**Kick-off: powered trolley for four-conductor overhead lines**

Our line crews inspect and repair conductor bundles high above ground, often far from a road. They need a self-propelled trolley that runs along the bundle, carries one person or their tools, and gets past the suspension strings without coming off the line. We will build 5 a year.

**The line (given)**
- Four conductors in a 400 mm square, each 22 to 32 mm in diameter.
- Spacer clamps stand up to 20 mm proud of the conductor.
- Suspension strings come down from above between the upper conductors. The bundle bends by up to 12 degrees there.
- The line is dead and earthed, but neighbouring circuits induce voltage. All metal the rider can touch must stay bonded to the conductors, also while passing a string.

**Targets**
- Payload: 100 kg, standing anywhere on board, also while passing a string.
- Empty mass: 145 kg. A crane sets the trolley on the line.
- Length in use: at most 4.3 m.
- Speed: at least 0.4 m/s on the level.
- Slope: climb 15 degrees laden, and stop and hold there with one brake out of action.
- Supply: a 24 V system for an 8-hour day away from any socket. If the main source fails, one hour of travel at an average of 400 W to get home.
- Loss of power must stop the trolley and hold it. It must also be possible to park it by hand.
- Control from on board and by radio, with two emergency stops on the trolley.
- Distance readout in steps of 0.5 m or finer, unaffected by slipping drive wheels.
- Outdoor use, IP44.

Wear parts must be replaceable in a field workshop. Processes and suppliers are open.

**Design reasoning**

## What the line asks for

The pieces add up to about 166 kg without cables (an estimate), against the 145 kg wanted. I size with 166 kg, so 266 kg or 2.61 kN laden.

- **Climbing 15 degrees:** 2610 × sin 15° + 3% rolling resistance ≈ 750 N.
- **Passing a string:** one axle must leave the line while the rider stands at that end. This case sizes most of the structure.

## Hanging from the upper pair

| Choice | Options | At the brief's limits | Result |
|---|---|---|---|
| Carrying pair | Lower conductors | With a standing rider the mass centre is level with these conductors, so its weight does not right the trolley when the bundle rolls | Out |
| | Upper conductors | Mass centre about 0.4 m below them | Chosen |
| Axle support | Fixed at one side | 4.7 kN × 0.36 m = 1.7 kN·m in one 40 mm post of about 4 cm³: over 400 MPa | Out |
| | Hinged at one side, latched at the other | Each side takes a share | Chosen |
| Unloading an axle | Its own swing drive | 0.65 kN at the latch × 0.74 m = 480 N·m, against 150 N·m peak | Out |
| | Boom reaching 0.6 m | 3.9 kN on the lower conductors | Out |
| | Boom reaching 1.19 m | 1.9 kN | Chosen |

The frame surrounds the bundle, with posts 720 mm apart across the line and 1260 mm along it. Two heads bridge the top, each with an axle and two wheels 400 mm apart. An open head leaves room for the string.

## Taking one axle off

The boom at the opposite end presses up against the lower conductors and tips the trolley about the axle that stays on:

(1.63 kN × 0.63 m + 0.98 kN × 1.26 m) / 1.20 m ≈ 1.9 kN.

A 15 degree slope adds about a tenth (estimate). Each boom has two screw actuators on a 0.245 m lever. Each needs about 5.1 kN when the two share the load evenly, and gives 6 kN. They pull beside the frame's uprights and twist them, so the uprights are closed 40 × 4 tube with welded feet.

Lowered, the boom's rollers hang 315 mm, measured at their grooves, under a straight 28 mm conductor. A 12 degree bend takes 1235 × tan 12° = 262 mm of that.

The remaining axle carries up to 4.7 kN. That bends its 25 mm shaft with about 256 N·m, or about 205 MPa beside the wheels' keyways, so it is quenched and tempered 42CrMo4.

## Head swing and latch

A head with its folding arm weighs about 15.5 kg at 0.38 m, which needs 58 N·m. A 0.8 N·m frameless motor through a 100:1 strain wave gear at 75% gives 60 N·m lasting. The swing covers 110 degrees in about 4 s. The 1.3 N·m brake holds 130 N·m at the output.

Shut, the head's 25 mm pin lies in a fork and a hand-operated bolt closes over it. The bolt carries the load and the gear does not. A plunger locks the bolt, so opening takes both hands. Opening it with the other head off the line would drop the trolley: each bolt needs a lock that yields only while its own axle is unloaded and the other head latched, or while the trolley hangs on the crane, where both heads must open.

## Traction and spacer clamps

Each axle has a 200 W gearmotor, 22:1, and a 2:1 chain: 23.2 N·m lasting and 69.5 N·m peak. On a 120 mm tread, two axles pull 772 N lasting and 2.3 kN peak. A 19:1 gear would give 667 N lasting, 83 N short of what the slope asks. At 69 rpm the speed is 0.43 m/s.

A 20 mm step needs about 1.12 times the load on that axle: 1.12 × (1305 + 210) N ≈ 1.7 kN with the rider in the middle, and 1.12 × (1795 + 210) N ≈ 2.2 kN with the rider over that axle. The 210 N comes from the clamp lift, which presses rollers up under the lower conductors. Those rollers, 33 mm in radius at the groove, climb the same step and add 2.33 × 210 N ≈ 0.5 kN. With the lift lowered, 1.5 and 2.0 kN remain. Wheel and roller meet a spacer together, so the roller's own climb comes on top and the lift must give 40 mm. Its spring gives 50 mm and rises from 210 to 400 N.

## Supply, wiring and bond

Eight hours at 400 W is 3.2 kWh, or about 29 kg of LiFePO4 battery. A petrol generator weighs 20 kg and can be refuelled. Its 28 V, 20 A regulator passes 560 W. A 25.6 V, 20 Ah battery covers the way home: 512 Wh / 400 W = 1.3 h.

The stop buttons open the line that alone feeds the brakes, so the brakes close even if a descent drives the motors. Cables leave the sealed box through 18 glands, follow the rails or pass under the deck, and loop round each hinge.

A sprung metal roller on each head bonds the frame through 16 mm² leads. One head keeps the bond while the other is open. A free measuring wheel gives one pulse per 250 mm.

## Making five a year

| Pieces | Material | Process | What it asks of the shape |
|---|---|---|---|
| Posts, rails, lift bars, boom rails | 6063-T6 slot profile | Sawn, drilled in jigs | Frame joints: a screw through one profile into the next one's core |
| Uprights with feet | 6061-T6 | Sawn tube and laser-cut plate, welded | Feet square to the tube |
| Box, lid, hoods, skirts, battens | 5052-H32, 1.2 and 1.5 mm | Laser, brake | 2 mm inside bends |
| End plates, hinge cheeks, latch forks, motor housings | 6061-T6 | Milled | Cutter radii in pockets |
| Boom arms | 6061-T6, 10 mm | Laser, reamed | Arm, tie and tongue in one flat plate |
| Wheels, gear housings, caps | 6061-T6 | Turned | Round seats |
| Roller shafts, head pins | 7075-T6 | Ground tube; turned bar | Stock sizes |
| Output hubs, rotor shafts, latch bolts | Stainless 303 | Turned; bolts faced and ground | Hubs and shafts: steps that fall towards the ends |
| Rollers | Cast PA6 | Turned | Bearing seat from each end |
| Tyres | Polyurethane rubber | Cured on the wheel | The wheel's flanges close the mould |
| Chain cases | PA12 | Sintered | No mould needed |

Motors, gears, brakes, actuators, bearings, chains, generator and electrical units are bought.

## Build order and service

The base with its posts comes first, then lift actuators, deck, wired box, middle cross rails and side frames with their uprights. Boom pivots and supply follow. Each end then gets its lift, boom, swing joint, head and latch. Bond leads and cables come last.

A clamp lift comes out sideways for new rollers. Actuators take a hand crank, and motor brakes have hand releases.

## Check against the brief

None of the changes asked for here is in the model that follows. Its release waits for the latch locks, second brakes, stronger boom actuators, axle motors set by the final weight, the missing bonding leads and a front measuring wheel.

| Target | Verdict |
|---|---|
| Conductors and 20 mm clamps | Conductors fit the wheels' grooves. Clamps missed from a standstill with the lift pressing: 2.2 to 2.7 kN against 2.3 kN peak. With it lowered 1.5 to 2.0 kN, to be tested: 2.0 kN is 77% of the laden weight, and wet tyres slip before that (an estimate). Missed on 15 degrees with the rider over that axle: 2.0 × cos 15° + 0.68 = 2.6 kN. Both lifts must go down before a spacer, and where the wheels stall or slip, the boom at the other end must carry the axle over it, as at a string. The axle that stays on then pulls at most 0.88 kN under a load of 4.7 kN, to be tested. The bonding roller uses about 31 of its 32 mm stroke |
| 12 degree bend | Met with the axle at the bend: about 35 mm left above the roller rims with 32 mm conductors. To be tested beyond it, with the head open: each further 100 mm takes 21 mm, so the rims touch about 0.16 m past it, and half the hood alone is 0.14 m wide. How far the other boom must let this end down has to be worked out |
| 100 kg payload | To be tested on the deck and at both latches. Missed on the box, which reaches 0.54 m outside the front axle: there the rider raises the boom's load to (1.03 + 0.98 × 1.80) / 1.20 ≈ 2.3 kN, or about 6.2 kN per actuator on the slope against 6 kN. The 1.2 mm lid, actuators and axle must be worked out for that, unless the buyer lets the box be barred to the rider |
| 145 kg | Missed: about 166 kg before cables. The four lifting eyes for the crane are rated at 140 kg each. Buyer to say: may it weigh this, plus cables and the changes here? |
| 4.3 m length | Met: 3.87 m with booms level |
| 0.4 m/s | Met: 0.43 m/s |
| Climb 15 degrees laden | Missed as a lasting rating at the final weight; 15 degrees is then a short overload. At 166 kg the 22:1 gearmotors, rated for 13 N·m and 38 N·m at their peak, are just enough: 772 N against 750 N, where 19:1 would last only to 13 degrees. That leaves room for 8 kg, and cables, fuel and changes add more (an estimate), so the motors' lasting torque must be set by the final weight |
| Hold with one brake out | Torque met with both axles on the line: 953 N against 675 N. Missed while passing a string, when only one axle's brake acts on the line. Each axle needs a second spring-applied brake on its shaft, above 675 N × 0.06 m = 41 N·m. At about 50 W each (an estimate) the two take the brakes' line from 2.5 to 6.4 A, so its 5 A fuse and the safety relay's 6 A contacts must grow with them. Grip to be tested, wet and dry |
| 8-hour day | To be tested with the chosen tank |
| One hour home | Met: 1.3 h from a full battery |
| Stop on power loss, hand parking | Brakes are spring-applied and a screw clamp grips the conductor; both to be tested |
| Two control places with stops | On board met: front station and rider's console, each with a stop. Radio to be tested: the receiver is fitted, and its hand transmitter is bought with the front station |
| Bonding, IP44 | Bonding missed: no lead reaches the generator on its rubber mounts, the extinguisher on plywood, the booms and latch bolts in plastic bushes, the folding arms between friction washers or the clamp lifts between acetal shoes. Each needs one to the frame or to its bonded head. These, the rollers' contact and IP44 are to be tested |
| Wear parts in a field workshop | To be tested: a tyre is changed with its wheel, and the axle bearing pressed on outside it must be drawn first |
| 0.5 m readout | Met with the rear head shut: 0.25 m. Missed while that head is open, because it carries the measuring wheel. The front head needs one too: its place beside the parking clamp, and its cable's way into the box, whose 18 glands are all taken, have still to be worked out |

Trade-offs I accept:

- The latches work by hand, so radio alone cannot take the trolley past a string. Buyer to say whether tools must pass one without a rider.
- With one axle off on 15 degrees, the other must pull about 0.88 kN of its 1.16 kN peak. That is 2.3 times its lasting 0.39 kN, so the motor's heat over a whole passage stays open and must be worked out before the motors are chosen.
- The swing drive has almost no lasting reserve. A second brake and a measuring wheel on the head can take it past 60 N·m; the 4 s swing then runs on overload, within the 150 N·m peak, and is to be tested.
- If one conductor takes a boom's whole load, the actuator on that side needs about 8 kN against its 6 kN. How unevenly the two share it is to be tested. The actuators must give those 8 kN and what the final weight adds, and the uprights and boom arms be worked out again for it.
- Bolt and head pin cross at a point, which will wear a small flat into the pin. The depth at which the pin must be changed has still to be set.

design.py (build123d, millimetres) builds the pieces and their assembly, and ends with product, the parts list, where each made piece names the folder of its shop programs. Its other words: bodies: what moves as one, the first standing still; joins: how the copies of a body hold; joints: a tree, each at 0 in the pose drawn; stops: copies that meet at the end of a range; loops: pins that close a linkage; couples: gears, screws, belts and cables; springs: their two ends; cables: drawn only; order: each copy with the way it comes from, and how far; show: about six seconds of the product at work; carries: the load of its use; yearly: how many are made in a year; spec: the ratings, loads, sizes and flows of such a product; drives: what moves each axis; tools: tool points with their payload. Part 1 of 5:

FILE: design.py
"""X runs across the line and y along it. The box is at the front (-y), the generator at the rear."""

import math
from collections import defaultdict
from functools import cache
from typing import NamedTuple

from build123d import *


X, Y, Z = Vector(1, 0, 0), Vector(0, 1, 0), Vector(0, 0, 1)
SIDES = (-1, 1)
GAUGE, CONDUCTOR_D = 400, 28

# Threads: ISO 261 coarse pitches, ISO 273 medium clearance holes
PITCH = {3: 0.5, 4: 0.7, 5: 0.8, 6: 1, 8: 1.25, 10: 1.5, 12: 1.75, 16: 2}
CLEARANCE = {3: 3.4, 4: 4.5, 5: 5.5, 6: 6.6, 8: 9, 10: 11}
SHEET, THIN_SHEET, BEND_RADIUS, PLATE = 1.5, 1.2, 2, 5
WIDE_WASHER, BONDED_SEAL, EARTH_LUG, CONTACT_WASHER = 2, 1, 1, 1.6
SHAFT_PRESS, METAL_PRESS, PLASTIC_PRESS = 0.01, 0.02, 0.08  # interference, on the diameter
EDGE_BREAK = 0.3  # chamfer on the cut edges of plates and covers that a hand meets; it is not drawn

# Frame of 40 x 40 profile with 8 mm slots
BAR, SLOT, SLOT_LIP, SLOT_DEPTH, CORE = 40, 8, 4.2, 13, 6.8
HALF, JOINT_HOLE, JOINT_SINK = BAR / 2, 8.5, 13.5
POST_X, POST_Y, UPRIGHT_Y = 360, 630, 370
BASE_Z, CROSS_Z, MID_Z, TOP_Z = 55, 545, 565, 1010
SHORT_TOP, TALL_TOP = 1130, 1380
BASE_FRONT, BASE_REAR = -1175, 1380
BASE_TOP, OUTER_X = BASE_Z + HALF, POST_X + HALF
BASE_LENGTH = BASE_REAR - BASE_FRONT
UPRIGHT_WALL, UPRIGHT_FOOT, UPRIGHT_BOLT, EYE_PLATE = 4, (104, 12), 38, (36, 4)
CROSS_LENGTH, SIDE_LENGTH, UPRIGHT_LENGTH = 2 * POST_X - BAR, 2 * POST_Y - BAR, TOP_Z - MID_Z - BAR - 2 * UPRIGHT_FOOT[1]
FOOT_Y, FOOT_D, FOOT_HEIGHT = (-1130, -580, 680), 40, BASE_Z - HALF
BRACKET, BRACKET_WALL, BRACKET_HOLE = 80, 6, 55
GUSSET, GUSSET_THICK, GUSSET_SCREWS = (135, 175), 2, ((0, 155), (50, 0), (110, 0))  # from the crossing of post and cross rail, inward and up
PADS = {"Long rail pad": (-200, 555), "Short rail pad": (460, 65)}  # start along y, length
PAD_WALL = 2
CABLE_TIE_Z, CABLE_TIE_Y = (660, 945), {TOP_Z: (100, 300), MID_Z: (-200, 200), BASE_Z: (450, 950)}  # cable ties on the uprights and on the far rails
EARTH_STUDS = {"front": (-555, TOP_Z), "rear": (555, TOP_Z), "box": (-460, MID_Z)}  # y and z, on the far rails' inner faces
STAY_TOP, STAY_FOOT, STAY_WIDTH, STAY_THICK = (-POST_Y, 425), (-1110, BASE_Z), 35, 3
STAY_LENGTH = math.dist(STAY_TOP, STAY_FOOT)

# Deck
DECK_FRONT, DECK_LENGTH, DECK_TOP, DECK_THICK = -600, 855, 160, 9
DECK_Y, DECK_Z, DECK_WIDTH = DECK_FRONT + DECK_LENGTH / 2, DECK_TOP - DECK_THICK, 2 * (OUTER_X - BEND_RADIUS)
DECK_NOTCH = (150, 170)  # for the front actuator, and the cables that go under the deck beside it
DUCT_HOLE, DUCT_BORE = 26, 22  # those cables pass the battens in snap bushings
BATTEN_FLANGE, BATTEN_SCREW_IN, DECK_SCREW_X = 25, 14, 320  # three battens under the deck
BATTEN_HEIGHT, BATTEN_Y = DECK_Z - BASE_TOP, [k * (DECK_LENGTH - BATTEN_FLANGE) / 2 for k in (-1, 0, 1)]
SKIRT_BOTTOM, SKIRT_FLANGE, SKIRT_PITCH = 40, 15, 340
SKIRT_HEIGHT = DECK_TOP + THIN_SHEET - SKIRT_BOTTOM
EXTINGUISHER_AT, EXTINGUISHER_D, EXTINGUISHER_HEIGHT, EXTINGUISHER_EAR = (-120, -380), 100, 270, 64

# Box
BOX_WIDTH, BOX_LENGTH, BOX_HEIGHT, BOX_FLANGE = 752, 518, 219, 32
BOX_Y = BASE_FRONT + BOX_LENGTH / 2
BOX_SCREW_Y, LID_SCREW_Y, LID_SCREW_X = 210, 150, BOX_WIDTH / 2 - 18
LEDGE, LEDGE_WALL, LEDGE_SCREW_X, LEDGE_SCREW_IN = 20, 2, 120, 12
LID_LIP, LID_PLAY, GASKET, LID_SPACER = 16, 1, 6, 4  # the foam is squeezed by a third
GLAND_Z, GLAND_PITCH, GLAND_SEAL, VENT_AT = 160, 36, 1, (350, 50)
GLAND_THREADS = [16] * 15 + [20] * 2 + [16]  # M20 for the axle motors' cables
GLANDS = {16: (19, 25, 10), 20: (24, 28, 13)}  # across flats, height, bore
GLAND_X = [(k - (len(GLAND_THREADS) - 1) / 2) * GLAND_PITCH for k in range(len(GLAND_THREADS))]
PANEL = (600, 330)
PANEL_FIXINGS = [(x * 247.5, y * 150) for x in SIDES for y in SIDES]
EAR = 4  # thickness of the mounting ears of the electrical units
BATTERY, BATTERY_AT = (180, 170, 165), (-145, -65)
DRIVER, DRIVER_AT = (42, 100, 70), [(55 * k, 85) for k in range(-1, 6)]
FUSES, FUSES_AT = (140, 50, 45), (-190, 100)
CONTACTOR, CONTACTOR_AT = (50, 70, 60), [(0, -80), (58, -80)]
RELAY, RELAY_AT = (36, 100, 70), (265, -60)
BOARD, BOARD_AT, BOARD_HOLE_IN, BOARD_POST, BOARD_THICK = (130, 90), (160, -80), 5, 10, 1.6

# Generator, charger and control station
GENERATOR_AT, CRANK_HEIGHT = (-50, 1140), 110  # it stands between the rails of the lowered rear boom
MOUNT_X, MOUNT_Y, MOUNT_D, MOUNT_HEIGHT, SKID = (-180, 120), (1160, 1360), 30, 20, 6
CHARGER, CHARGER_AT = (170, 220, 68), (85, 480)  # width, height, depth; x and z of the middle
STATION, STATION_AT = (280, 170, 90), (-40, 475)
STOP_BUTTON_AT, UNIT_EAR = (30, 0), 18
CONSOLE, CONSOLE_Z, CONSOLE_EAR, CONSOLE_BUTTON = (60, 190, 55), 810, 107, 60  # the rider's, on the near rear upright
RIVET_NUT, RIVET_NUT_HEAD = (7, 10), (10, 1)  # M5
RESISTOR, RESISTOR_X = (60, 160, 30), 260

# Rollers, on 6805 bearings
SHAFT_D, SHAFT_WALL, ROLLER_D, ROLLER_WIDTH, ROLLER_GROOVE, GROOVE_DEPTH = 25, 4, 90, 74, 30, 12
ROLLER_RECESS = (48, 76, 14)  # inner and outer diameter, depth
BIG_ROLLER_D, BIG_ROLLER_WIDTH, BIG_HUB_D, BIG_HUB_WIDTH, BIG_RECESS, BIG_GROOVE_DEPTH = 140, 80, 52, 100, (98, 32), 17
SPACER_D, SPACER_WALL, SPACER_PLAY, ROLLER_SPAN = 28, 1.2, 0.4, 640
INNER_SPACER = GAUGE / 2 - ROLLER_WIDTH - SPACER_PLAY
OUTER_SPACER = (ROLLER_SPAN - GAUGE - ROLLER_WIDTH) / 2 - SPACER_PLAY

# Clamp lifts
LIFT_Z, LIFT_OFFSET, LIFT_DROP, LIFT_RANGE = 870, 90, 25, (-170, 30)
LIFT_SHAFT_WALL = 2
LIFT_CHEEK, SHOE_LENGTH, SHOE_WIDTH, SHOE_SCREW, SHOE_PLAY, SHOE_GAP, INSERT = 6, 140, 30, 55, 0.3, 0.6, (7, 8)
SHOE_THICK = POST_X - HALF - ROLLER_SPAN / 2 - LIFT_CHEEK - SHOE_GAP
CLEVIS_LENGTH, CLEVIS_WALL, CLEVIS_PIN, CLEVIS_SCREW, CLEVIS_BOLT, CLEVIS_PLAY = 80, 4, 25, 28, 10, 2
# The lift presses through a spring, 210 N as fitted and 400 N at its stop. Wheel and roller meet a spacer's clamps together,
# so it gives twice their height: 40 for clamps 20 proud, and 10 more for pressing on
SPRING_WIRE, SPRING_D, SPRING_COILS, SPRING_FREE, SPRING_FITTED, SPRING_TRAVEL = 4, 46, 9, 166, 110, 50
STEM_D, STEM_COLLAR, SPRING_SEAT, SPRING_BUSH_D = 14, 6, 4, 18
SPRING_PILOT, SPRING_PILOT_BORE = (SPRING_D - 2 * SPRING_WIRE - 1, 5), 30  # diameter and length of the pilot in each end of the spring; the upper one is hollow
STEM_Z = LIFT_Z - LIFT_DROP - HALF - SPRING_SEAT - SPRING_FITTED - STEM_COLLAR
ACTUATOR_LENGTH = STEM_Z - BASE_TOP - CLEVIS_PIN
ACTUATOR_TUBE, ACTUATOR_PISTON, ACTUATOR_STUD, ACTUATOR_MOTOR_Y, ACTUATOR_MOTOR_TOP, ACTUATOR_CRANK_Z = 425, 360, 18, 62, 250, 230
BASE_CROSS_Y = (-POST_Y + LIFT_OFFSET, POST_Y + LIFT_OFFSET, *MOUNT_Y)

# Booms; lengths run from the pivot
BOOM_ANGLE, BOOM_RANGE = 12, (-14, 13)
PIVOT_OUT, PIVOT_Z, PIVOT_BOLT_Z, PIVOT_EDGE = 48, 505, (465, 505), 19
BOOM, BOOM_WALL, BOOM_START, BOOM_END, BOOM_SHAFT = 80, 1.7, 250, 1210, 1188
BOOM_SHAFT_LENGTH, SPRING_PIN = 2 * POST_X + BOOM, 6
ARM, ARM_DEPTH, ARM_END, ARM_SCREWS, ARM_WINDOW, TONGUE_WINDOW = 10, 34, 470, (270, 425), (50, 200), (285, 375, 20)
TIE_HEIGHT, TIE_DEPTH, TIE_POST, TIE_END = 65, 24, 15, 440
BUSH_BORE, BUSH_D, BUSH_LENGTH = 20, 22, 10
BUSH_PRESSED = BUSH_BORE - PLASTIC_PRESS  # pressed in, a bush's bore closes by its interference
BRACE_Z, BRACE_ON_TIE, BRACE_X, BRACE_EYE, BRACE_PLAY = 845, 390, 398, 20, 0.4
BRACE_MOTOR, BRACE_TUBE, BRACE_PISTON = (34, 235), 420, 320
CROSS_TUBE, CROSS_TUBE_WALL, BRACE_PIN_SEAT, BRACE_PIN_COLLAR, BRACE_PIN_PLUG = 40, 2, 25, 4, 40

# Swing joint, along its axis from the drive cheek
HINGE_X, HINGE_Z, CHEEK_GAP, CHEEK = OUTER_X, 1195, 164, 12
LEAN, OPEN_LEAN = {"front": 17, "rear": 14}, 20
JOINT_D, NOSE_D, CAP_BORE = 96, 88, 88
SEAL_Z, GEAR_FRONT, BEARING_Z, HUB_END = 1, 7, 8, 30
SPLINE_D, SPLINE_Z, SPLINE_THICK, SPLINE_CIRCLE, GEAR_RATIO = 85, 57, 10, 75, 100  # size 25 strain wave set
MOTOR_FRONT, MOTOR_REAR, SHIELD_REAR, CAP_END = 62, 112, 119, 158
ROTOR_BEARING_Z, STATOR_D, STATOR_Z, STATOR_LENGTH, ROTOR_Z, ROTOR_LENGTH = (71, 109), 60, 80, 28, 84, 20
REGISTER_D, REGISTER_Z, LEAD_ROOM_Z, ROTOR_SHAFT = 68, 109, 104, (47, 134)
BRAKE_D, BRAKE_LENGTH, BRAKE_CIRCLE = 56, 15, 51
ROD_D, ROD_Z, ENCODER_POST, ENCODER_BOARD = 5, (15, 138), 25, (83, 30)
WIRE_HOLE, WIRE_HOLE_R, JOINT_SOCKET_Z, JOINT_SOCKET_ANGLE, RELEASE_ANGLE = 7, 33, 135, 160, 20
O_RING_CORD, O_RING_ROOM, O_RING_WIDTH = 1.5, 1.15, 2.1  # squeezed by 23% between two faces
TONGUE, TONGUE_END, TONGUE_BOLT_Z = 22, 165, (1060, 1105)
STOP_AT, STOP_D, BUFFER_D, TAIL = (-47, 49), 20, 26, (24, 75)

# Head: x from the hinge towards the hood's back, z along the axle
AXLE_X, AXLE_D, JOURNAL_D = 105, 25, 20
HOOD_WIDTH, HOOD_DEPTH, HOOD_START, HOOD_END, END_PLATE = 240, 120, 55, 685, 15
HOOD_BACK, HOOD_LENGTH = AXLE_X + HOOD_DEPTH, HOOD_END - HOOD_START
HOOD_LIP, HOOD_LAP = 18, 4  # a lip along each free edge; the sheet runs on past both end plates
HOOD_SIDE_SCREWS, HOOD_BACK_SCREW = (119, 141, 208), 45
WHEEL_Z = (HINGE_X - GAUGE / 2, HINGE_X + GAUGE / 2)
FLANGE, HUB_DISC, RIM_D, RIM_WALL, WHEEL_HUB, WHEEL_HUB_D, WHEEL_WEB = 3, 8, 92, 3, 30, 42, 8
TYRE_D, TREAD_D, TYRE_WIDTH, TYRE_GROOVE, TYRE_MOUTH = 156, 120, 60, 16, 54  # the groove beds conductors up to 32, and flares for clamps
WHEEL_FACE = (WHEEL_Z[0] - TYRE_WIDTH / 2 - FLANGE - HUB_DISC, WHEEL_Z[1] + TYRE_WIDTH / 2 + FLANGE + HUB_DISC)
BEARING_LIP, BEARING_BOSS, AXLE_FLOAT, BRUSH_Z, BRUSH_SCREW = 3, (58, 6), 1, 295, 15
AXLE_BEARING_Z = (HOOD_START + BEARING_LIP, HOOD_END - END_PLATE - BEARING_BOSS[1] - AXLE_FLOAT)
EARTHING_AT, EARTHING_ROLLER, EARTHING_PRESS, EARTHING_STROKE = (105, WHEEL_Z[0]), (36, 28, 24), 5, 32  # y and z of the stem; rim, tread and width
EARTHING_CRANK, RUNNER_SLOPE, RUNNER_NOSE, RUNNER = 20, 30, 10, (7, 3)  # the roller stands so far out from its stem; noses over its axis; depth and thickness
KEY, SMALL_KEY = (8, 7, 25, 4), (6, 6, 22, 3.5)  # DIN 6885 A: width, height, length, depth of its seat
PIN_D, PIN_END, PIN_LOBE, PIN_SPIGOT = 25, 830, 20, 20
CHEEK_SCREW_X, CHEEK_EDGE, CHEEK_R = (22, 52, 82), (10, 95), 34
# Chain drive, ISO 606 06B-1, 44 links
MOTOR_AT, MOTOR_CIRCLE, MOTOR_PILOT, MOTOR_LENGTH, MOTOR_SLIDE = (187, -81), 52, 40, 215, 4
MOTOR_RECESS_WIDTH, MOTOR_LEDGE, MOTOR_OPENING = MOTOR_PILOT + 0.2, 5, 36  # the pilot's recess ends on a ledge, which seats the screws' heads
FOOT_SOCKET_AT, POWER_THREAD = (193, 84), 25
CHAIN_PITCH, CHAIN_ROLLER, CHAIN_Z, TOOTH_WIDTH, MOTOR_TEETH, AXLE_TEETH, SPROCKET_Z = 9.525, 6.35, 42, 5.3, 13, 26, 28
AXLE_ENDS = (SPROCKET_Z + 0.5, HOOD_END - BEARING_LIP - AXLE_FLOAT - 0.5)
SMALL_KEY_Z, KEY_Z = SPROCKET_Z + 15, (WHEEL_FACE[0] + WHEEL_HUB / 2, WHEEL_FACE[1] - WHEEL_HUB / 2)
CASE_DEPTH, CASE_WALL, CASE_R, CASE_EAR = 70, 2.5, (47.5, 35), 6
CASE_SCREWS = [(141, 43), (186, -10), (116, -81)]

# Latch, with y pointing to the trolley's middle and z up from the closed pin's axis
LATCH_Z = HINGE_Z + HOOD_BACK
FORK_WIDTH, FORK_TOP, FORK_BOTTOM, FORK_GUIDE, GUIDE_TOP, FORK_BOLT_Z = 60, 50, -128, 140, 40, (1310, 1360)
BOLT_Z, BOLT_TIP, BOLT_LENGTH, BOLT_TRAVEL = 23, 15, 165, 42
BOLT_LEVER_Y, PLUNGER_Y, SENSOR_Y = 112, 95, -21.5
LOCK_PIN, LOCK_STROKE, LOCK_THREAD = 8, 8, 12  # the indexing plungers of the latches and the parking clamp
SPOKE_D, SPOKE_LENGTH, SPOKE_THREAD = 12, 75, 11
SPOKE_ROOT, SPOKE_RELIEF, BOLT_SINK, STAR_SINK = (10, 1, 10), (8.6, 3), 16, 14  # the root's thread, pitch and length; its relief's diameter and end; its countersinks

# Folding arms on the hoods: x from the pivot outward
FOLD_AT, FOLD_EYE, FOLD_RIB, FOLD_WASHER = (250, 132), 28, 12, 1
FOLD_BORE, FOLD_PIN_R, FOLD_PIN_D, DOWEL_LENGTH = 10.2, 18, 8, {"front": 40, "rear": 70}
FOLD_FOOT, FOLD_SCREW_Y = 10, 108  # two ribs stand across the hood, from bend to bend
CLAMP_ARM, CLAMP_AXIS, CLAMP_KNEE, CLAMP_DOWN, CLAMP_LOCK_R = (32, 12), 245, 85, 153, 70  # locked when stowed, at 0, and when down
CLAMP_FOLD, CLAMP_SKEW = (-2, CLAMP_DOWN + 2), 180 - CLAMP_DOWN
# The clamp's body, from the conductor's middle: x towards its mouth, y along its screw
CLAMP_BACK, CLAMP_FRONT, CLAMP_THICK, CLAMP_BOTTOM, CLAMP_TOP, CLAMP_TRAVEL = -44, 22, 40, -115, 63, 24
JAW, JAW_LIP, JAW_GROOVE, JAW_PLAY, SWIVEL, THRUST_PAD = (40, 20), 19, (17, 3.5), 0.3, (12, 10), 3
CLAMP_THROAT, CLAMP_LUG = -JAW[0] / 2 - JAW_PLAY, JAW_LIP + JAW[1]
STAR_D, STAR_HEIGHT, STAR_ANGLE = 36, 20, 147
ODOMETER_ARM, ODOMETER_RIBS, ODOMETER_LENGTH, ODOMETER_TIE, ODOMETER_TIE_X = (30, 8), 58, 430, (50, 16), 180
ODOMETER_FOLD, ODOMETER_SPAN = (-25, 118), ODOMETER_RIBS + 2 * FOLD_WASHER  # stowed, it leans on its stop past centre
METER_D, METER_WIDTH, METER_TREAD, METER_MAGNET_R = 100, 50, 250, 40  # one turn is 250 mm of conductor
METER_RECESS = (40, 68, 17)  # inner and outer diameter, depth
COUNTER, COUNTER_X, COUNTER_SCREW_X = (90, 50, 110), 360, (330, 360)
CLIP_HOLE, CLIP_HEIGHT, CLIP_ON_ARM, CLIP_ON_HOOD = 6.5, 6, 90, (100, (110, 400))  # for the counter's cable

BEARINGS = {"2204": (20, 47, 18), "6001": (12, 28, 8), "6805": (25, 37, 7), "6901": (12, 24, 6), "6902": (15, 28, 7), "71810": (50, 65, 7)}


class Drilling(NamedTuple):
    """A hole: its mouth, the way into the metal, and what finishes it (drill, tap, ream or flat)."""

    at: Vector
    way: Vector
    d: float
    depth: float
    kind: str = "drill"
    blind: bool = False
    sink: float = 0
    pitch: float = 0
    spare: float = 3  # pitches that the drill goes past a blind thread


def plain(at, way, d, depth, kind="drill", blind=False):
    return Drilling(Vector(at), Vector(way), d, depth, kind, blind)


def clear(at, way, thread, depth, sunk=False):
    """A clearance hole; sunk, it takes an ISO 10642 head."""
    return Drilling(Vector(at), Vector(way), CLEARANCE[thread], depth, sink=round(2.24 * thread + 0.05, 1) if sunk else 0)


def tapped(at, way, thread, depth, blind=True, pitch=0):
    return Drilling(Vector(at), Vector(way), thread, depth, "tap", blind, pitch=pitch or PITCH[thread])


def spoke_seat(at, way, sink):
    """A countersink for a spoke's shoulder, and the thread under it, cut with a bottoming tap."""
    d, pitch, length = SPOKE_ROOT
    return tapped(at, way, d, (sink - SPOKE_D) / 2 + length + 1.5 * pitch, pitch=pitch)._replace(sink=sink, spare=2)


def core_depth(hole):
    """How deep the drill's full diameter goes."""
    return hole.depth + hole.blind * {"tap": hole.spare * hole.pitch, "ream": 1.5}.get(hole.kind, 0)


def core_size(hole):
    """The drill that comes before the tap or the reamer."""
    if hole.kind == "ream":
        return round(hole.d, 1) - (0.2 if hole.d < 13 else 0.25)
    return round((hole.d - hole.pitch) * 10 + 0.01) / 10 if hole.kind == "tap" else hole.d


def circle_of(count, diameter, z=0.0, start=0.0):
    return [Vector(diameter / 2, 0, z).rotate(Axis.Z, start + 360 * k / count) for k in range(count)]


def facing(at, way, along=None):
    """The place at a point with its z along a way, and its x along another."""
    return Location(Plane(origin=Vector(at), z_dir=Vector(way), x_dir=None if along is None else Vector(along)))


def polygon(points, plane=Plane.XY, corner=fillet):
    """A sketch through points; a third number rounds that corner."""
    with BuildSketch(plane) as sketch:
        Polygon(*[p[:2] for p in points], align=None)
        for u, v, size in (p for p in points if len(p) == 3):
            corner(sketch.vertices().sort_by_distance((u, v))[0], size)
    return sketch.sketch


def turned(*points):
    """Half a section about z, through (diameter, z) points; a third number chamfers that corner."""
    return polygon([(d / 2, *rest) for d, *rest in points], Plane.XZ, chamfer)


def mirrored(points):
    """An outline that is symmetric about its first axis, from one half."""
    return [*points, *[(u, -v, *rest) for u, v, *rest in reversed(points)]]


def drill(holes):
    """Cuts holes into the piece that is being built."""
    cutters = []
    for hole in holes:
        r, core, deep = hole.d / 2, core_size(hole) / 2, core_depth(hole)
        wall = [(hole.sink / 2, -1), (hole.sink / 2, 0), (r, hole.sink / 2 - r)] if hole.sink else [(r, -1)]
        wall += [(r, hole.depth)] + [(core, hole.depth), (core, deep)] * (deep > hole.depth)
        point = core / math.tan(math.radians(59)) if hole.blind and hole.kind != "flat" else 0
        section = Wire.make_polygon([(u, 0, v) for u, v in [(0, -1), *wall, (0, deep + point)]])
        cutters.append(facing(hole.at, hole.way) * Solid.revolve(Face(section), 360, Axis.Z))
    add(cutters, mode=Mode.SUBTRACT)


def rod(d, start, end, at=(0, 0), mode=Mode.ADD):
    """Adds a cylinder along z to the piece that is being built."""
    with Locations((*at, (start + end) / 2)):
        Cylinder(d / 2, abs(end - start), mode=mode)


def block(size, at, radius=0, mode=Mode.ADD):
    """Adds a block that stands on a point, with its upright edges rounded."""
    with BuildSketch(Plane.XY.offset(at[2])) as sketch:
        with Locations(at[:2]):
            RectangleRounded(*size[:2], radius) if radius else Rectangle(*size[:2])
    extrude(sketch.sketch, size[2], mode=mode)


def folded(width, left, right, plane=Plane.XZ, sheet=THIN_SHEET):
    """The section of a sheet that lies on z = 0, with a flange of that height at each edge (0 for none)."""
    outer, inner = [], []
    for side, height in ((-1, left), (1, right)):
        edge, inside = side * width / 2, side * (width / 2 - sheet)
        outer += ([(edge, 0, BEND_RADIUS + sheet), (edge, height)] if height else [(edge, 0)])[::side]
        inner += ([(inside, sheet, BEND_RADIUS), (inside, height)] if height else [(edge, sheet)])[::side]
    return polygon(outer + inner[::-1], plane)


def ring(outer, bore, length, edge=0.0):
    with BuildPart() as part:
        corner = (edge,) if edge else ()
        revolve(turned((bore, 0), (outer, 0, *corner), (outer, length, *corner), (bore, length)), Axis.Z)
    return part.part


# ---------------------------------------------------------------- Frame


def slot_outline():
    """The slot on the +x side of a core."""
    lip, floor = HALF - SLOT_LIP, HALF - SLOT_DEPTH
    return mirrored([(HALF, SLOT / 2), (lip, SLOT / 2), (lip, 5.5), (HALF - 1.7, 5.5), (HALF - 2.6, 11.2), (floor + 5.4, 11.2), (floor, 5.8)])


@cache
def bar_section():
    """40 x 40 light profile: four 8 mm slots, hollow corners and a core for M8."""
    with BuildSketch() as sketch:
        RectangleRounded(BAR, BAR, 2)
        Circle(CORE / 2, mode=Mode.SUBTRACT)
        with PolarLocations(0, 4):
            Polygon(*slot_outline(), align=None, mode=Mode.SUBTRACT)
        with GridLocations(31.2, 31.2, 2, 2):
            Rectangle(5.8, 5.8, mode=Mode.SUBTRACT)
    return sketch.sketch


def sawn(section, length, holes=()):
    with BuildPart() as part:
        extrude(section, length)
        if holes:
            drill(holes)
    return part.part


def across(way, places, size=BAR):
    """M8 clearance holes right through a section."""
    return [clear(Z * z - way * (size / 2), way, 8, size) for z in places]


def joint_holes(way, places, either_hand=False):
    """For a joint's screw, which goes right through the profile; its head is sunk in the slot and bears on the core."""
    sinks = [plain(Z * z - w * HALF, w, JOINT_SINK, SLOT_DEPTH, "flat", True) for z in places for w in (way, -way)[: 1 + either_hand]]
    return sinks + [plain(Z * z - way * (HALF - SLOT_DEPTH), way, JOINT_HOLE, BAR - SLOT_DEPTH) for z in places]


def core_threads(length, ends=2):
    return [tapped((0, 0, 0), Z, 8, 25, blind=False), tapped((0, 0, length), -Z, 8, 25, blind=False)][:ends]


def post_holes(along_x=(), along_y=()):
    heights = lambda levels: [z - BASE_TOP for z in levels]
    return [*core_threads(0, 1), *joint_holes(X, heights([CROSS_Z]), True), *joint_holes(Y, heights([MID_Z, TOP_Z])), *across(X, heights((*PIVOT_BOLT_Z, *along_x))), *across(Y, heights(along_y))]


BASE_RAIL_HOLES = [*joint_holes(X, [y - BASE_FRONT for y in BASE_CROSS_Y], True), *joint_holes(-Y, [s * POST_Y - BASE_FRONT for s in SIDES])]
CROSS_RAIL_HOLES = core_threads(CROSS_LENGTH)
SIDE_RAIL_HOLES = [*core_threads(SIDE_LENGTH), *joint_holes(-Y, [SIDE_LENGTH / 2 + s * UPRIGHT_Y + t * UPRIGHT_BOLT for s in SIDES for t in SIDES])]
UPRIGHT_START = MID_Z + HALF + UPRIGHT_FOOT[1]
UPRIGHT_HOLES = [plain((-HALF, 0, BRACE_Z - UPRIGHT_START), X, BUSH_BORE, BAR, "ream")]
CONSOLE_NUTS = [plain((0, -HALF, CONSOLE_Z + s * CONSOLE_EAR - UPRIGHT_START), Y, RIVET_NUT[0], UPRIGHT_WALL) for s in SIDES]
UPRIGHT_FOOT_HOLES = [plain((s * UPRIGHT_BOLT, 0, UPRIGHT_FOOT[1]), -Z, JOINT_HOLE, UPRIGHT_FOOT[1]) for s in SIDES]
TALL_POST_HOLES = post_holes(along_y=FORK_BOLT_Z)
SHORT_POST_HOLES = post_holes(along_x=TONGUE_BOLT_Z)


def make_base_rail():
    return sawn(bar_section(), BASE_LENGTH, BASE_RAIL_HOLES)


def make_cross_rail():
    return sawn(bar_section(), CROSS_LENGTH, CROSS_RAIL_HOLES)


def make_side_rail():
    return sawn(bar_section(), SIDE_LENGTH, SIDE_RAIL_HOLES)


def tube_section(size, wall):
    with BuildSketch() as sketch:
        Rectangle(size, size)
        Rectangle(size - 2 * wall, size - 2 * wall, mode=Mode.SUBTRACT)
    return sketch.sketch


def make_upright():
    """A closed tube, because the brace's pull twists it. It bends the lower weld with 55 MPa, half of what 6061 keeps beside a bead."""
    return sawn(tube_section(BAR, UPRIGHT_WALL), UPRIGHT_LENGTH, UPRIGHT_HOLES)


def make_console_upright():
    return sawn(tube_section(BAR, UPRIGHT_WALL), UPRIGHT_LENGTH, UPRIGHT_HOLES + CONSOLE_NUTS)


def make_upright_foot():
    """Welded across each end of an upright; the middle hole vents and drains the tube."""
    with BuildPart() as part:
        block((UPRIGHT_FOOT[0], BAR, UPRIGHT_FOOT[1]), (0, 0, 0), 5)
        rod(16, 0, UPRIGHT_FOOT[1], mode=Mode.SUBTRACT)
        drill(UPRIGHT_FOOT_HOLES)
    return part.part


def make_eye_plate():
    """Bridges the top rail's slot under a lifting eye."""
    with BuildPart() as part:
        block((EYE_PLATE[0], *EYE_PLATE), (0, 0, 0), 5)
        rod(CLEARANCE[8], 0, EYE_PLATE[1], mode=Mode.SUBTRACT)
    return part.part


def make_tall_post():
    return sawn(bar_section(), TALL_TOP - BASE_TOP, TALL_POST_HOLES)


def make_short_post():
    return sawn(bar_section(), SHORT_TOP - BASE_TOP, SHORT_POST_HOLES)


TONGUE_PITCH = TONGUE_BOLT_Z[1] - TONGUE_BOLT_Z[0]


def make_backing_plate():
    """Bridges the short post's slot under the swing joint's bolts"""
    with BuildPart() as part:
        with BuildSketch():
            RectangleRounded(TONGUE_PITCH + 30, BAR, 5)
            with GridLocations(TONGUE_PITCH, 0, 2, 1):
                Circle(CLEARANCE[8] / 2, mode=Mode.SUBTRACT)
        extrude(amount=PLATE)
    return part.part


def pad_section():
    half = [(HALF + PAD_WALL, 0), (HALF + PAD_WALL, BAR), (HALF, BAR), (HALF, PAD_WALL)]
    return polygon(half + [(-u, v) for u, v in reversed(half)])


def make_long_rail_pad():
    return sawn(pad_section(), PADS["Long rail pad"][1])


def make_short_rail_pad():
    return sawn(pad_section(), PADS["Short rail pad"][1])


def make_box_stay():
    with BuildPart() as part:
        with BuildSketch():
            SlotCenterToCenter(STAY_LENGTH, STAY_WIDTH)
            with GridLocations(STAY_LENGTH, 0, 2, 1):
                Circle(CLEARANCE[8] / 2, mode=Mode.SUBTRACT)
        extrude(amount=STAY_THICK)
    return part.part


GUSSET_HOLES = [clear((*at, GUSSET_THICK), -Z, 8, GUSSET_THICK) for at in GUSSET_SCREWS]


def make_gusset():
    """Braces a post to its cross rail. It passes beside the side rail's bracket, and is left bare to bond the two."""
    (width, height), edge = GUSSET, HALF - 2
    with BuildPart() as part:
        extrude(polygon([(HALF + 1, -edge, 3), (width, -edge, 5), (width, HALF, 5), (edge, height, 5), (-edge, height, 5), (-edge, height - BAR, 5), (HALF + 1, height - BAR, 5)]), GUSSET_THICK)
        drill(GUSSET_HOLES)
    return part.part


# The skirt lies with its flange, which laps the deck's edge, at +x.
SKIRT_RAIL_X = BASE_Z - SKIRT_BOTTOM - SKIRT_HEIGHT / 2
SKIRT_SCREWS = [clear((SKIRT_RAIL_X, k * SKIRT_PITCH, 0), Z, 8, THIN_SHEET) for k in (-1, 0, 1)]


def make_skirt():
    with BuildPart() as part:
        extrude(folded(SKIRT_HEIGHT, 0, SKIRT_FLANGE), DECK_LENGTH / 2, both=True)
        drill(SKIRT_SCREWS)
    return part.part


# A batten lies on its web, with its top flange at +x.
BATTEN_SCREWS = [clear((SHEET - BATTEN_HEIGHT / 2, s * POST_X, BATTEN_SCREW_IN), -X, 8, SHEET) for s in SIDES]
BATTEN_NUTS = [plain((BATTEN_HEIGHT / 2, s * DECK_SCREW_X, BATTEN_FLANGE / 2), -X, 6.4, SHEET) for s in SIDES]
BATTEN_ACCESS = [plain((BATTEN_HEIGHT / 2, s * POST_X, BATTEN_SCREW_IN), -X, 10, SHEET) for s in SIDES]
BATTEN_DUCT = plain((0, 0, 0), Z, DUCT_HOLE, SHEET)
BATTEN_WINDOWS = [plain((0, s * k * 70, 0), Z, 45, SHEET) for s in SIDES for k in (1, 2, 3, 4)]


def make_batten():
    with BuildPart() as part:
        extrude(folded(BATTEN_HEIGHT, BATTEN_FLANGE, BATTEN_FLANGE, sheet=SHEET), DECK_WIDTH / 2, both=True)
        drill([*BATTEN_SCREWS, *BATTEN_NUTS, *BATTEN_ACCESS, BATTEN_DUCT, *BATTEN_WINDOWS])
    return part.part


DECK_SCREWS = [clear((s * DECK_SCREW_X, y, DECK_THICK), -Z, 5, DECK_THICK, sunk=True) for s in SIDES for y in BATTEN_Y]
DECK_BOLTS = [clear((EXTINGUISHER_AT[0], EXTINGUISHER_AT[1] - DECK_Y + s * EXTINGUISHER_EAR, DECK_THICK), -Z, 8, DECK_THICK) for s in SIDES]


def make_deck():
    edge, end, notch = DECK_WIDTH / 2, DECK_LENGTH / 2, DECK_NOTCH[0] / 2
    half = [(edge, end, 5), (edge, -end, 5), (notch, -end, 5), (notch, DECK_NOTCH[1] - end, 15)]
    with BuildPart() as part:
        extrude(polygon(half + [(-u, v, r) for u, v, r in reversed(half)]), DECK_THICK)
        drill(DECK_SCREWS + DECK_BOLTS)
    return part.part


# ---------------------------------------------------------------- Box

BOX_SCREWS = [clear((s * POST_X, t * BOX_SCREW_Y, THIN_SHEET), -Z, 8, THIN_SHEET) for s in SIDES for t in SIDES]
BOX_STUDS = [plain((*at, 0), Z, 5, THIN_SHEET) for at in PANEL_FIXINGS]
BOX_GLANDS = [plain((x, BOX_LENGTH / 2, GLAND_Z), -Y, d + 0.4, THIN_SHEET) for x, d in zip(GLAND_X, GLAND_THREADS)]
BOX_VENT = plain((VENT_AT[0], -BOX_LENGTH / 2, VENT_AT[1]), Y, 16.4, THIN_SHEET)


def make_box():
    """Floor, front and rear wall in one fold."""
    with BuildPart() as part:
        extrude(folded(BOX_LENGTH, BOX_HEIGHT, BOX_HEIGHT, Plane.YZ), BOX_WIDTH / 2, both=True)
        drill([*BOX_SCREWS, *BOX_STUDS, *BOX_GLANDS, BOX_VENT])
    return part.part


BOX_SIDE = (BOX_HEIGHT - THIN_SHEET, BOX_LENGTH - 2 * THIN_SHEET)
BOX_SIDE_NUTS = [plain((BOX_SIDE[0] / 2, t * LID_SCREW_Y, BOX_WIDTH / 2 - LID_SCREW_X), -X, 6.4, THIN_SHEET) for t in SIDES]
BOX_SIDE_ACCESS = [plain((BOX_SIDE[0] / 2, t * BOX_SCREW_Y, BOX_WIDTH / 2 - POST_X), -X, 10, THIN_SHEET) for t in SIDES]


def make_box_side():
    with BuildPart() as part:
        extrude(folded(BOX_SIDE[0], 0, BOX_FLANGE), BOX_SIDE[1] / 2, both=True)
        fillet(part.edges().filter_by(Axis.Z).group_by(Axis.X)[0], BEND_RADIUS + 0.5)
        drill(BOX_SIDE_NUTS + BOX_SIDE_ACCESS)
    return part.part


LEDGE_LENGTH = BOX_WIDTH - 2 * BOX_FLANGE
LEDGE_NUTS = [plain((LEDGE_SCREW_IN, 0, s * LEDGE_SCREW_X), Y, 6.4, LEDGE_WALL) for s in SIDES]


def make_box_ledge():
    """Carries the gasket along the front and the rear wall."""
    with BuildPart() as part:
        extrude(polygon([(0, 0), (LEDGE, 0), (LEDGE, LEDGE_WALL), (LEDGE_WALL, LEDGE_WALL), (LEDGE_WALL, LEDGE), (0, LEDGE)]), LEDGE_LENGTH / 2, both=True)
        drill(LEDGE_NUTS)
    return part.part


LID = (BOX_WIDTH + 2 * (LID_PLAY + THIN_SHEET), BOX_LENGTH + 2 * (LID_PLAY + THIN_SHEET))
LID_SCREWS = [clear((s * x, t * y, 0), Z, 5, THIN_SHEET) for x, y in ((LID_SCREW_X, LID_SCREW_Y), (LEDGE_SCREW_X, BOX_LENGTH / 2 - THIN_SHEET - LEDGE_SCREW_IN)) for s in SIDES for t in SIDES]


def make_lid():
    bend = BEND_RADIUS + THIN_SHEET
    with BuildPart() as part:
        extrude(folded(LID[0], LID_LIP, LID_LIP), LID[1] / 2 - bend, both=True)
        extrude(folded(LID[1], LID_LIP, LID_LIP, Plane.YZ), LID[0] / 2 - bend, both=True)
        drill(LID_SCREWS)
    return part.part


def make_lid_gasket():
    with BuildPart() as part:
        with BuildSketch():
            Rectangle(BOX_WIDTH, BOX_LENGTH)
            RectangleRounded(BOX_WIDTH - 2 * BOX_FLANGE, BOX_LENGTH - 2 * (THIN_SHEET + LEDGE), 8, mode=Mode.SUBTRACT)
            with Locations([hole.at for hole in LID_SCREWS]):
                Circle(3.8, mode=Mode.SUBTRACT)  # grips the spacer
        extrude(amount=GASKET)
    return part.part


def ears(size, at=(0, 0)):
    """Where an electrical unit's two screws stand."""
    return [(at[0], at[1] + s * (size[1] / 2 + 7)) for s in SIDES]


def board_holes(at=(0, 0)):
    return [(at[0] + s * (BOARD[0] / 2 - BOARD_HOLE_IN), at[1] + t * (BOARD[1] / 2 - BOARD_HOLE_IN)) for s in SIDES for t in SIDES]


UNITS = [
    ("Battery", BATTERY, BATTERY_AT), ("Fuse block", FUSES, FUSES_AT), ("Safety relay", RELAY, RELAY_AT),
    *[("Contactor", CONTACTOR, at) for at in CONTACTOR_AT],
    *[(name, DRIVER, at) for name, at in zip(["Boom driver"] * 2 + ["Lift driver"] + ["Servo driver"] * 4, DRIVER_AT)],
]
PANEL_WINDOWS = [
    ((BATTERY[0] - 30, BATTERY[1] - 20), BATTERY_AT), ((BOARD[0] - 30, BOARD[1] + 40), BOARD_AT), ((185, 90), (-8, 85)), ((170, 90), (195, 85)),
    ((44, 270), (-266, 0)), ((110, 56), (29, -80)), ((100, 40), (-175, 100)), ((40, 84), RELAY_AT), ((130, 40), (15, -4)), ((130, 22), (20, -144)), ((110, 22), (-175, 47)),
]
PANEL_HOLES = [
    *[clear((*at, PLATE), -Z, 5, PLATE) for at in PANEL_FIXINGS],
    *[tapped((*p, PLATE), -Z, 5, PLATE, blind=False) for _, size, at in UNITS for p in ears(size, at)],
    *[tapped((*at, PLATE), -Z, 3, PLATE, blind=False) for at in board_holes(BOARD_AT)],
]


def make_mounting_panel():
    with BuildPart() as part:
        with BuildSketch():
            RectangleRounded(*PANEL, 8)
            for size, at in PANEL_WINDOWS:
                with Locations(at):
                    RectangleRounded(*size, 10, mode=Mode.SUBTRACT)
        extrude(amount=PLATE)
        drill(PANEL_HOLES)
    return part.part


def make_control_board():
    with BuildPart() as part:
        with BuildSketch():
            Rectangle(*BOARD)
            with Locations(board_holes()):
                Circle(1.6, mode=Mode.SUBTRACT)
        extrude(amount=BOARD_THICK)
    return part.part


# ---------------------------------------------------------------- Rollers and clamp lifts


def grooved(outline, rim_d, radius, depth):
    """A turned roller with a round groove about z = 0."""
    with BuildPart() as part:
        revolve(turned(*outline), Axis.Z)
        Torus(rim_d / 2 - depth + radius, radius, mode=Mode.SUBTRACT)
    return part.part


def roller_bore(bearing, width, end):
    """The bore of a roller from its middle to one end: a seat whose bearing ends at half that width."""
    _, outer, thick = BEARINGS[bearing]
    seat = outer - PLASTIC_PRESS
    return [(outer - 6, width / 2 - thick), (seat, width / 2 - thick), (seat, end / 2, 0.5)]


def hollow_faces(inner, outer, depth, width):
    """Cuts a ring from both faces of the roller that is being built."""
    for s in SIDES:
        face, floor = s * width / 2, s * (width / 2 - depth)
        revolve(turned((inner, face), (outer, face), (outer, floor), (inner, floor)), Axis.Z, mode=Mode.SUBTRACT)


def roller_blank():
    half = [*roller_bore("6805", ROLLER_WIDTH, ROLLER_WIDTH), (ROLLER_D, ROLLER_WIDTH / 2, 2)]
    return grooved(mirrored(half), ROLLER_D, ROLLER_GROOVE, GROOVE_DEPTH)


def make_roller():
    """Each bearing is shut in between its seat's floor and a spacer, and stays there when warm plastic eases its grip."""
    with BuildPart() as part:
        add(roller_blank())
        hollow_faces(*ROLLER_RECESS, ROLLER_WIDTH)
    return part.part


def large_roller_blank():
    half = [*roller_bore("6805", ROLLER_WIDTH, BIG_HUB_WIDTH), (BIG_HUB_D, BIG_HUB_WIDTH / 2, 2), (BIG_HUB_D, BIG_ROLLER_WIDTH / 2), (BIG_ROLLER_D, BIG_ROLLER_WIDTH / 2, 4)]
    return grooved(mirrored(half), BIG_ROLLER_D, ROLLER_GROOVE, BIG_GROOVE_DEPTH)


def make_large_roller():
    """Both faces are hollowed between hub and rim."""
    with BuildPart() as part:
        add(large_roller_blank())
        hollow_faces(BIG_HUB_D, *BIG_RECESS, BIG_ROLLER_WIDTH)
    return part.part


SHAFT_PLAY, LIFT_SHAFT_LENGTH = 0.04, ROLLER_SPAN + 2 * LIFT_CHEEK - 0.4
BOOM_SHAFT_HOLES = [plain((0, -SHAFT_D / 2, BOOM_SHAFT_LENGTH / 2 + s * POST_X), Y, SPRING_PIN, SHAFT_D) for s in SIDES]


def make_lift_shaft():
    """A tube that lies in both cheeks, shut in by the shoes."""
    return ring(SHAFT_D - SHAFT_PLAY, SHAFT_D - 2 * LIFT_SHAFT_WALL, LIFT_SHAFT_LENGTH, 0.5)


def make_boom_shaft():
    """A tube that goes through both rails and is pinned in each."""
    with BuildPart() as part:
        add(ring(SHAFT_D - SHAFT_PLAY, SHAFT_D - 2 * SHAFT_WALL, BOOM_SHAFT_LENGTH, 0.5))
        drill(BOOM_SHAFT_HOLES)
    return part.part


def make_inner_spacer():
    return ring(SPACER_D, SPACER_D - 2 * SPACER_WALL, INNER_SPACER)


def make_bearing_spacer():
    """Between a roller's two inner rings."""
    return ring(SPACER_D, SPACER_D - 2 * SPACER_WALL, ROLLER_WIDTH - 2 * BEARINGS["6805"][2])


def make_outer_spacer():
    return ring(SPACER_D, SPACER_D - 2 * SPACER_WALL, OUTER_SPACER)


LIFT_BAR_HOLES = [*core_threads(ROLLER_SPAN), plain((0, -HALF, ROLLER_SPAN / 2), Y, SPRING_BUSH_D, BAR, "ream")]


def make_lift_bar():
    return sawn(bar_section(), ROLLER_SPAN, LIFT_BAR_HOLES)


LIFT_CHEEK_HOLES = [
    plain((0, 0, LIFT_CHEEK), -Z, SHAFT_D, LIFT_CHEEK, "ream"),
    clear((LIFT_OFFSET, -LIFT_DROP, LIFT_CHEEK), -Z, 8, LIFT_CHEEK),
    *[clear((0, s * SHOE_SCREW, LIFT_CHEEK), -Z, 6, LIFT_CHEEK) for s in SIDES],
]


def make_lift_cheek():
    end, edge, tip = SHOE_LENGTH / 2, SHOE_WIDTH / 2, LIFT_OFFSET + HALF
    with BuildPart() as part:
        extrude(polygon([(-edge - 4, -end, 5), (edge, -end, 5), (tip, -LIFT_DROP - HALF, 5), (tip, HALF - LIFT_DROP, 5), (edge, end, 5), (-edge - 4, end, 5)]), LIFT_CHEEK)
        extrude(polygon([(26, -48, 8), (68, -36, 8), (68, 4, 8), (26, 38, 8)]), LIFT_CHEEK, mode=Mode.SUBTRACT)
        drill(LIFT_CHEEK_HOLES)
    return part.part


SHOE_TOP = SHOE_THICK + SHOE_GAP + 4
SHOE_HOLES = [plain((s * SHOE_SCREW, 0, 0), Z, INSERT[0], INSERT[1] + 1, "flat", True) for s in SIDES]


def make_lift_shoe():
    """Its tongue runs in the post's slot. It is screwed on from inside, so that the lift comes out sideways for new rollers."""
    with BuildPart() as part:
        block((SHOE_LENGTH, SHOE_WIDTH, SHOE_THICK), (0, 0, 0), 3)
        block((SHOE_LENGTH, SLOT - SHOE_PLAY, SHOE_TOP), (0, 0, 0))
        drill(SHOE_HOLES)
    return part.part


STEM_LENGTH = STEM_COLLAR + SPRING_FITTED + SPRING_SEAT + BAR
STEM_HOLES = [tapped((0, 0, 0), Z, 12, 21), tapped((0, 0, STEM_LENGTH), -Z, 8, 17)]


def make_spring_stem():
    """Screwed on the actuator's rod, it slides in the lift bar; its shoulder stops the spring short of solid."""
    shank, shoulder, (pilot, length) = STEM_D - 0.15, STEM_COLLAR + SPRING_FITTED - SPRING_TRAVEL, SPRING_PILOT
    with BuildPart() as part:
        revolve(turned((0, 0), (SPRING_D + 2, 0, 1), (SPRING_D + 2, STEM_COLLAR, 0.5), (pilot, STEM_COLLAR), (pilot, STEM_COLLAR + length, 1), (22, STEM_COLLAR + length), (22, shoulder, 0.5),
                       (shank, shoulder), (shank, STEM_LENGTH, 0.8), (0, STEM_LENGTH)), Axis.Z)
        drill(STEM_HOLES)
    return part.part


def make_spring_bush():
    """Guides the stem through the lift bar; its flange is the spring's upper seat, and the stem's shoulder meets it inside the pilot."""
    seat, pilot, nose = SPRING_BUSH_D + PLASTIC_PRESS, SPRING_PILOT[0], -SPRING_SEAT - SPRING_PILOT[1]
    with BuildPart() as part:
        revolve(turned((STEM_D, -SPRING_SEAT, 0.5), (SPRING_PILOT_BORE, -SPRING_SEAT), (SPRING_PILOT_BORE, nose, 0.5), (pilot, nose, 1), (pilot, -SPRING_SEAT),
                       (SPRING_D + 2, -SPRING_SEAT, 0.5), (SPRING_D + 2, 0), (seat, 0), (seat, BAR - 0.5, 0.8), (STEM_D, BAR - 0.5)), Axis.Z)
    return part.part


def make_lift_spring():
    return ring(SPRING_D, SPRING_D - 2 * SPRING_WIRE, SPRING_FITTED)


CLEVIS_HOLES = [*[clear((s * CLEVIS_SCREW, 0, CLEVIS_WALL), -Z, 8, CLEVIS_WALL) for s in SIDES], plain((0, -HALF, CLEVIS_PIN), Y, CLEVIS_BOLT + 0.1, BAR)]


def make_clevis():
    inner = HALF - CLEVIS_WALL
    section = [(-HALF, 0), (HALF, 0), (HALF, BAR), (inner, BAR), (inner, CLEVIS_WALL), (-inner, CLEVIS_WALL), (-inner, BAR), (-HALF, BAR)]
    with BuildPart() as part:
        extrude(polygon(section, Plane.YZ), CLEVIS_LENGTH / 2, both=True)
        drill(CLEVIS_HOLES)
    return part.part


# ---------------------------------------------------------------- Booms


BOOM_ROOM = BOOM / 2 - BOOM_WALL

@cache
def boom_section():
    """80 x 80 light profile of the frame's series: eight 8 mm slots, four cores for M8, and a cross-shaped hollow."""
    quarter = [(BOOM_ROOM, 7.3), (31.8, 7.3), (25.4, 13.7), (17.4, 13.7)]
    quarter += [(v, u) for u, v in reversed(quarter)]
    with BuildSketch() as sketch:
        RectangleRounded(BOOM, BOOM, 2)
        Polygon(*[Vector(*p).rotate(Axis.Z, 90 * k) for k in range(4) for p in quarter], align=None, mode=Mode.SUBTRACT)
        with GridLocations(BAR, BAR, 2, 2):
            Circle(CORE / 2, mode=Mode.SUBTRACT)
        with PolarLocations(0, 4):
            with Locations([(HALF, s * HALF) for s in SIDES]):
                Polygon(*slot_outline(), align=None, mode=Mode.SUBTRACT)
        with GridLocations(BAR + 31.2, BAR + 31.2, 2, 2):
            Rectangle(5.8, 5.8, mode=Mode.SUBTRACT)
    return sketch.sketch


BOOM_RAIL_HOLES = [
    plain((-BOOM / 2, 0, BOOM_SHAFT - BOOM_START), X, SHAFT_D, BOOM),
    *[plain((0, s * BOOM / 2, BOOM_SHAFT - BOOM_START), Y * -s, SPRING_PIN, BOOM_WALL) for s in SIDES],
    *[clear((0, s * BOOM / 2, z - BOOM_START), Y * -s, 6, BOOM_WALL) for s, z in zip(SIDES, ARM_SCREWS)],
]


def make_boom_rail():
    return sawn(boom_section(), BOOM_END - BOOM_START, BOOM_RAIL_HOLES)


# The arm lies with the boom's length along x, and its top at +y.
TIE_BOTTOM = BOOM / 2 + TIE_POST
TIE_TOP = TIE_BOTTOM + TIE_DEPTH
BOOM_ARM_HOLES = [
    plain((0, 0, ARM), -Z, BUSH_D, ARM, "ream"),
    plain((BRACE_ON_TIE, TIE_HEIGHT, ARM), -Z, BRACE_PIN_SEAT, ARM, "ream"),
    clear((ARM_SCREWS[1], TIE_TOP, ARM / 2), -Y, 6, TIE_DEPTH),
    *[tapped((x, s * BOOM_ROOM, ARM / 2), Y * -s, 6, 17) for s, x in zip(SIDES, ARM_SCREWS)],
]


def make_boom_arm():
    """Arm, tie and a tongue in one plate. The tongue, inside the rail, bears where the load presses: below at the mouth and on top at its tip"""
    edge, (near, far), relief = ARM_DEPTH / 2, ARM_SCREWS, BOOM_ROOM - 0.6
    tongue = [(BOOM_START - 10, -BOOM_ROOM, 30), (near + 25, -BOOM_ROOM, 30), (ARM_END, 18, 5), (ARM_END, BOOM_ROOM, 5), (far - 25, BOOM_ROOM), (far - 31, relief), (BOOM_START - 9, relief, 8)]
    tie = [(BOOM_START - 9, TIE_BOTTOM, 8), (TIE_END, TIE_BOTTOM, 3), (TIE_END, TIE_TOP, 3), (28, TIE_TOP, 6), (22, edge, 10), (0, edge)]
    with BuildPart() as part:
        with BuildSketch():
            add(polygon([(0, -edge), (130, -edge, 100), *tongue, *tie]))
            Circle(edge + 4)
            with Locations((BRACE_ON_TIE, TIE_HEIGHT)):
                Circle(BRACE_PIN_SEAT - 2)
            with Locations((sum(ARM_WINDOW) / 2, (edge + TIE_BOTTOM) / 2)):
                RectangleRounded(ARM_WINDOW[1] - ARM_WINDOW[0], TIE_BOTTOM - edge, 14, mode=Mode.SUBTRACT)
            start, end, width = TONGUE_WINDOW
            SlotCenterPoint(((start + end) / 2, 6), (end - width / 2, 11), width, mode=Mode.SUBTRACT)
        extrude(amount=ARM)
        drill(BOOM_ARM_HOLES)
    return part.part


PIVOT_PLATE_HOLES = [plain((0, 0, PLATE), -Z, 8.2, PLATE), *[clear((-PIVOT_OUT, z - PIVOT_Z, PLATE), -Z, 8, PLATE) for z in PIVOT_BOLT_Z]]


def make_pivot_plate():
    back, low = -PIVOT_OUT - HALF, PIVOT_BOLT_Z[0] - PIVOT_Z - PIVOT_EDGE
    with BuildPart() as part:
        extrude(polygon([(back, low, 4), (back + BAR, low, 8), (PIVOT_EDGE, -10, 16), (PIVOT_EDGE, PIVOT_EDGE, 16), (back, PIVOT_EDGE, 4)]), PLATE)
        drill(PIVOT_PLATE_HOLES)
    return part.part


PIN_PLAY = 0.08


def make_pivot_sleeve():
    return ring(BUSH_PRESSED - PIN_PLAY, 8.2, BAR, 0.5)


def make_pivot_spacer():
    return ring(25, 21, (BAR - ARM) / 2 - SPACER_PLAY)


CROSS_TUBE_LENGTH = 2 * (POST_X - ARM / 2 - BRACE_PIN_COLLAR)
EYE_START, EYE_END = (BRACE_X + s * (BRACE_EYE + BRACE_PLAY) / 2 for s in SIDES)


def make_cross_tube():
    """Joins a boom's two brace pins, so that their overhang does not twist the arms."""
    return ring(CROSS_TUBE, CROSS_TUBE - 2 * CROSS_TUBE_WALL, CROSS_TUBE_LENGTH)


# Both pins have z = 0 on the face that their collar lies against.
BRACE_PIN_FACE, BRACE_PIN_START = POST_X - ARM / 2, -BRACE_PIN_COLLAR - BRACE_PIN_PLUG
BRACE_PIN_HOLES = [tapped((0, 0, EYE_END - BRACE_PIN_FACE), -Z, 8, 17), plain((0, 0, BRACE_PIN_START), Z, 25, BRACE_PIN_PLUG - 10, blind=True)]
ANCHOR_PIN_START = 0.5 - BAR
ANCHOR_PIN_HOLES = [tapped((0, 0, EYE_END - OUTER_X), -Z, 8, 17), tapped((0, 0, ANCHOR_PIN_START), Z, 8, 17)]


def eye_journal(face):
    """The corners of the journal for a brace's eye, from its shoulder outward."""
    return [(BUSH_BORE - PIN_PLAY, EYE_START - face), (BUSH_BORE - PIN_PLAY, EYE_END - face, 0.8), (0, EYE_END - face)]


def make_brace_pin():
    plug, seat, stand = CROSS_TUBE - 2 * CROSS_TUBE_WALL - 0.3, BRACE_PIN_SEAT + 2 * METAL_PRESS, BRACE_PIN_SEAT - 0.4
    with BuildPart() as part:
        revolve(turned((0, BRACE_PIN_START), (plug, BRACE_PIN_START, 1), (plug, -BRACE_PIN_COLLAR), (CROSS_TUBE, -BRACE_PIN_COLLAR), (CROSS_TUBE, 0), (seat, 0), (seat, ARM), (stand, ARM + 1),
                       (stand, EYE_START - BRACE_PIN_FACE, 0.3), *eye_journal(BRACE_PIN_FACE)), Axis.Z)
        drill(BRACE_PIN_HOLES)
    return part.part


def make_anchor_pin():
    """Pressed through both walls of an upright."""
    seat = BUSH_BORE + 2 * METAL_PRESS
    with BuildPart() as part:
        revolve(turned((0, ANCHOR_PIN_START), (seat, ANCHOR_PIN_START, 0.8), (seat, 0), (28, 0), (28, EYE_START - OUTER_X), *eye_journal(OUTER_X)), Axis.Z)
        drill(ANCHOR_PIN_HOLES)
    return part.part


# ---------------------------------------------------------------- Swing joint

OUTPUT_BORE, OUTPUT_SEAT, OUTPUT_WIDTH = BEARINGS["71810"]
OUTPUT_END, SEAL_BORE, SEAL_D, SEAL_WIDTH = BEARING_Z + 2 * OUTPUT_WIDTH, 55, 63, 5
HUB_THREAD, HUB_PILOT, FLEX_PILOT = (48, 1.5, OUTPUT_END + 2, HUB_END), 24, 20
SEAL_SCREWS = [clear(at, Z, 4, GEAR_FRONT - SEAL_Z, sunk=True) for at in circle_of(4, 76, SEAL_Z, 45)]
CHEEK_CIRCLE, FLEX_CIRCLE = circle_of(6, 37), circle_of(6, 30, HUB_END, 30)
SPLINE_HOLES = circle_of(8, SPLINE_CIRCLE, 0, 22.5)
GEAR_HOUSING_HOLES = [
    *[tapped((h.at.X, h.at.Y, GEAR_FRONT), Z, 4, 8) for h in SEAL_SCREWS],
    *[tapped(at + Z * SPLINE_Z, -Z, 4, 10) for at in SPLINE_HOLES],
]


# Each O-ring by its bore: the face that shuts its recess, and the way from there into the recess
O_RINGS = {OUTPUT_SEAT: (GEAR_FRONT - 0.2, 1), SPLINE_D: (MOTOR_FRONT, -1), CAP_BORE: (MOTOR_REAR, 1)}


def o_ring_recess(bore, mouth):
    """The corners of a bore's mouth, from outside inward."""
    face, way = O_RINGS[bore]
    outer, floor = bore + 2 * O_RING_WIDTH, face + way * O_RING_ROOM
    return [(outer, mouth), (outer, floor), (bore, floor, 0.3)]
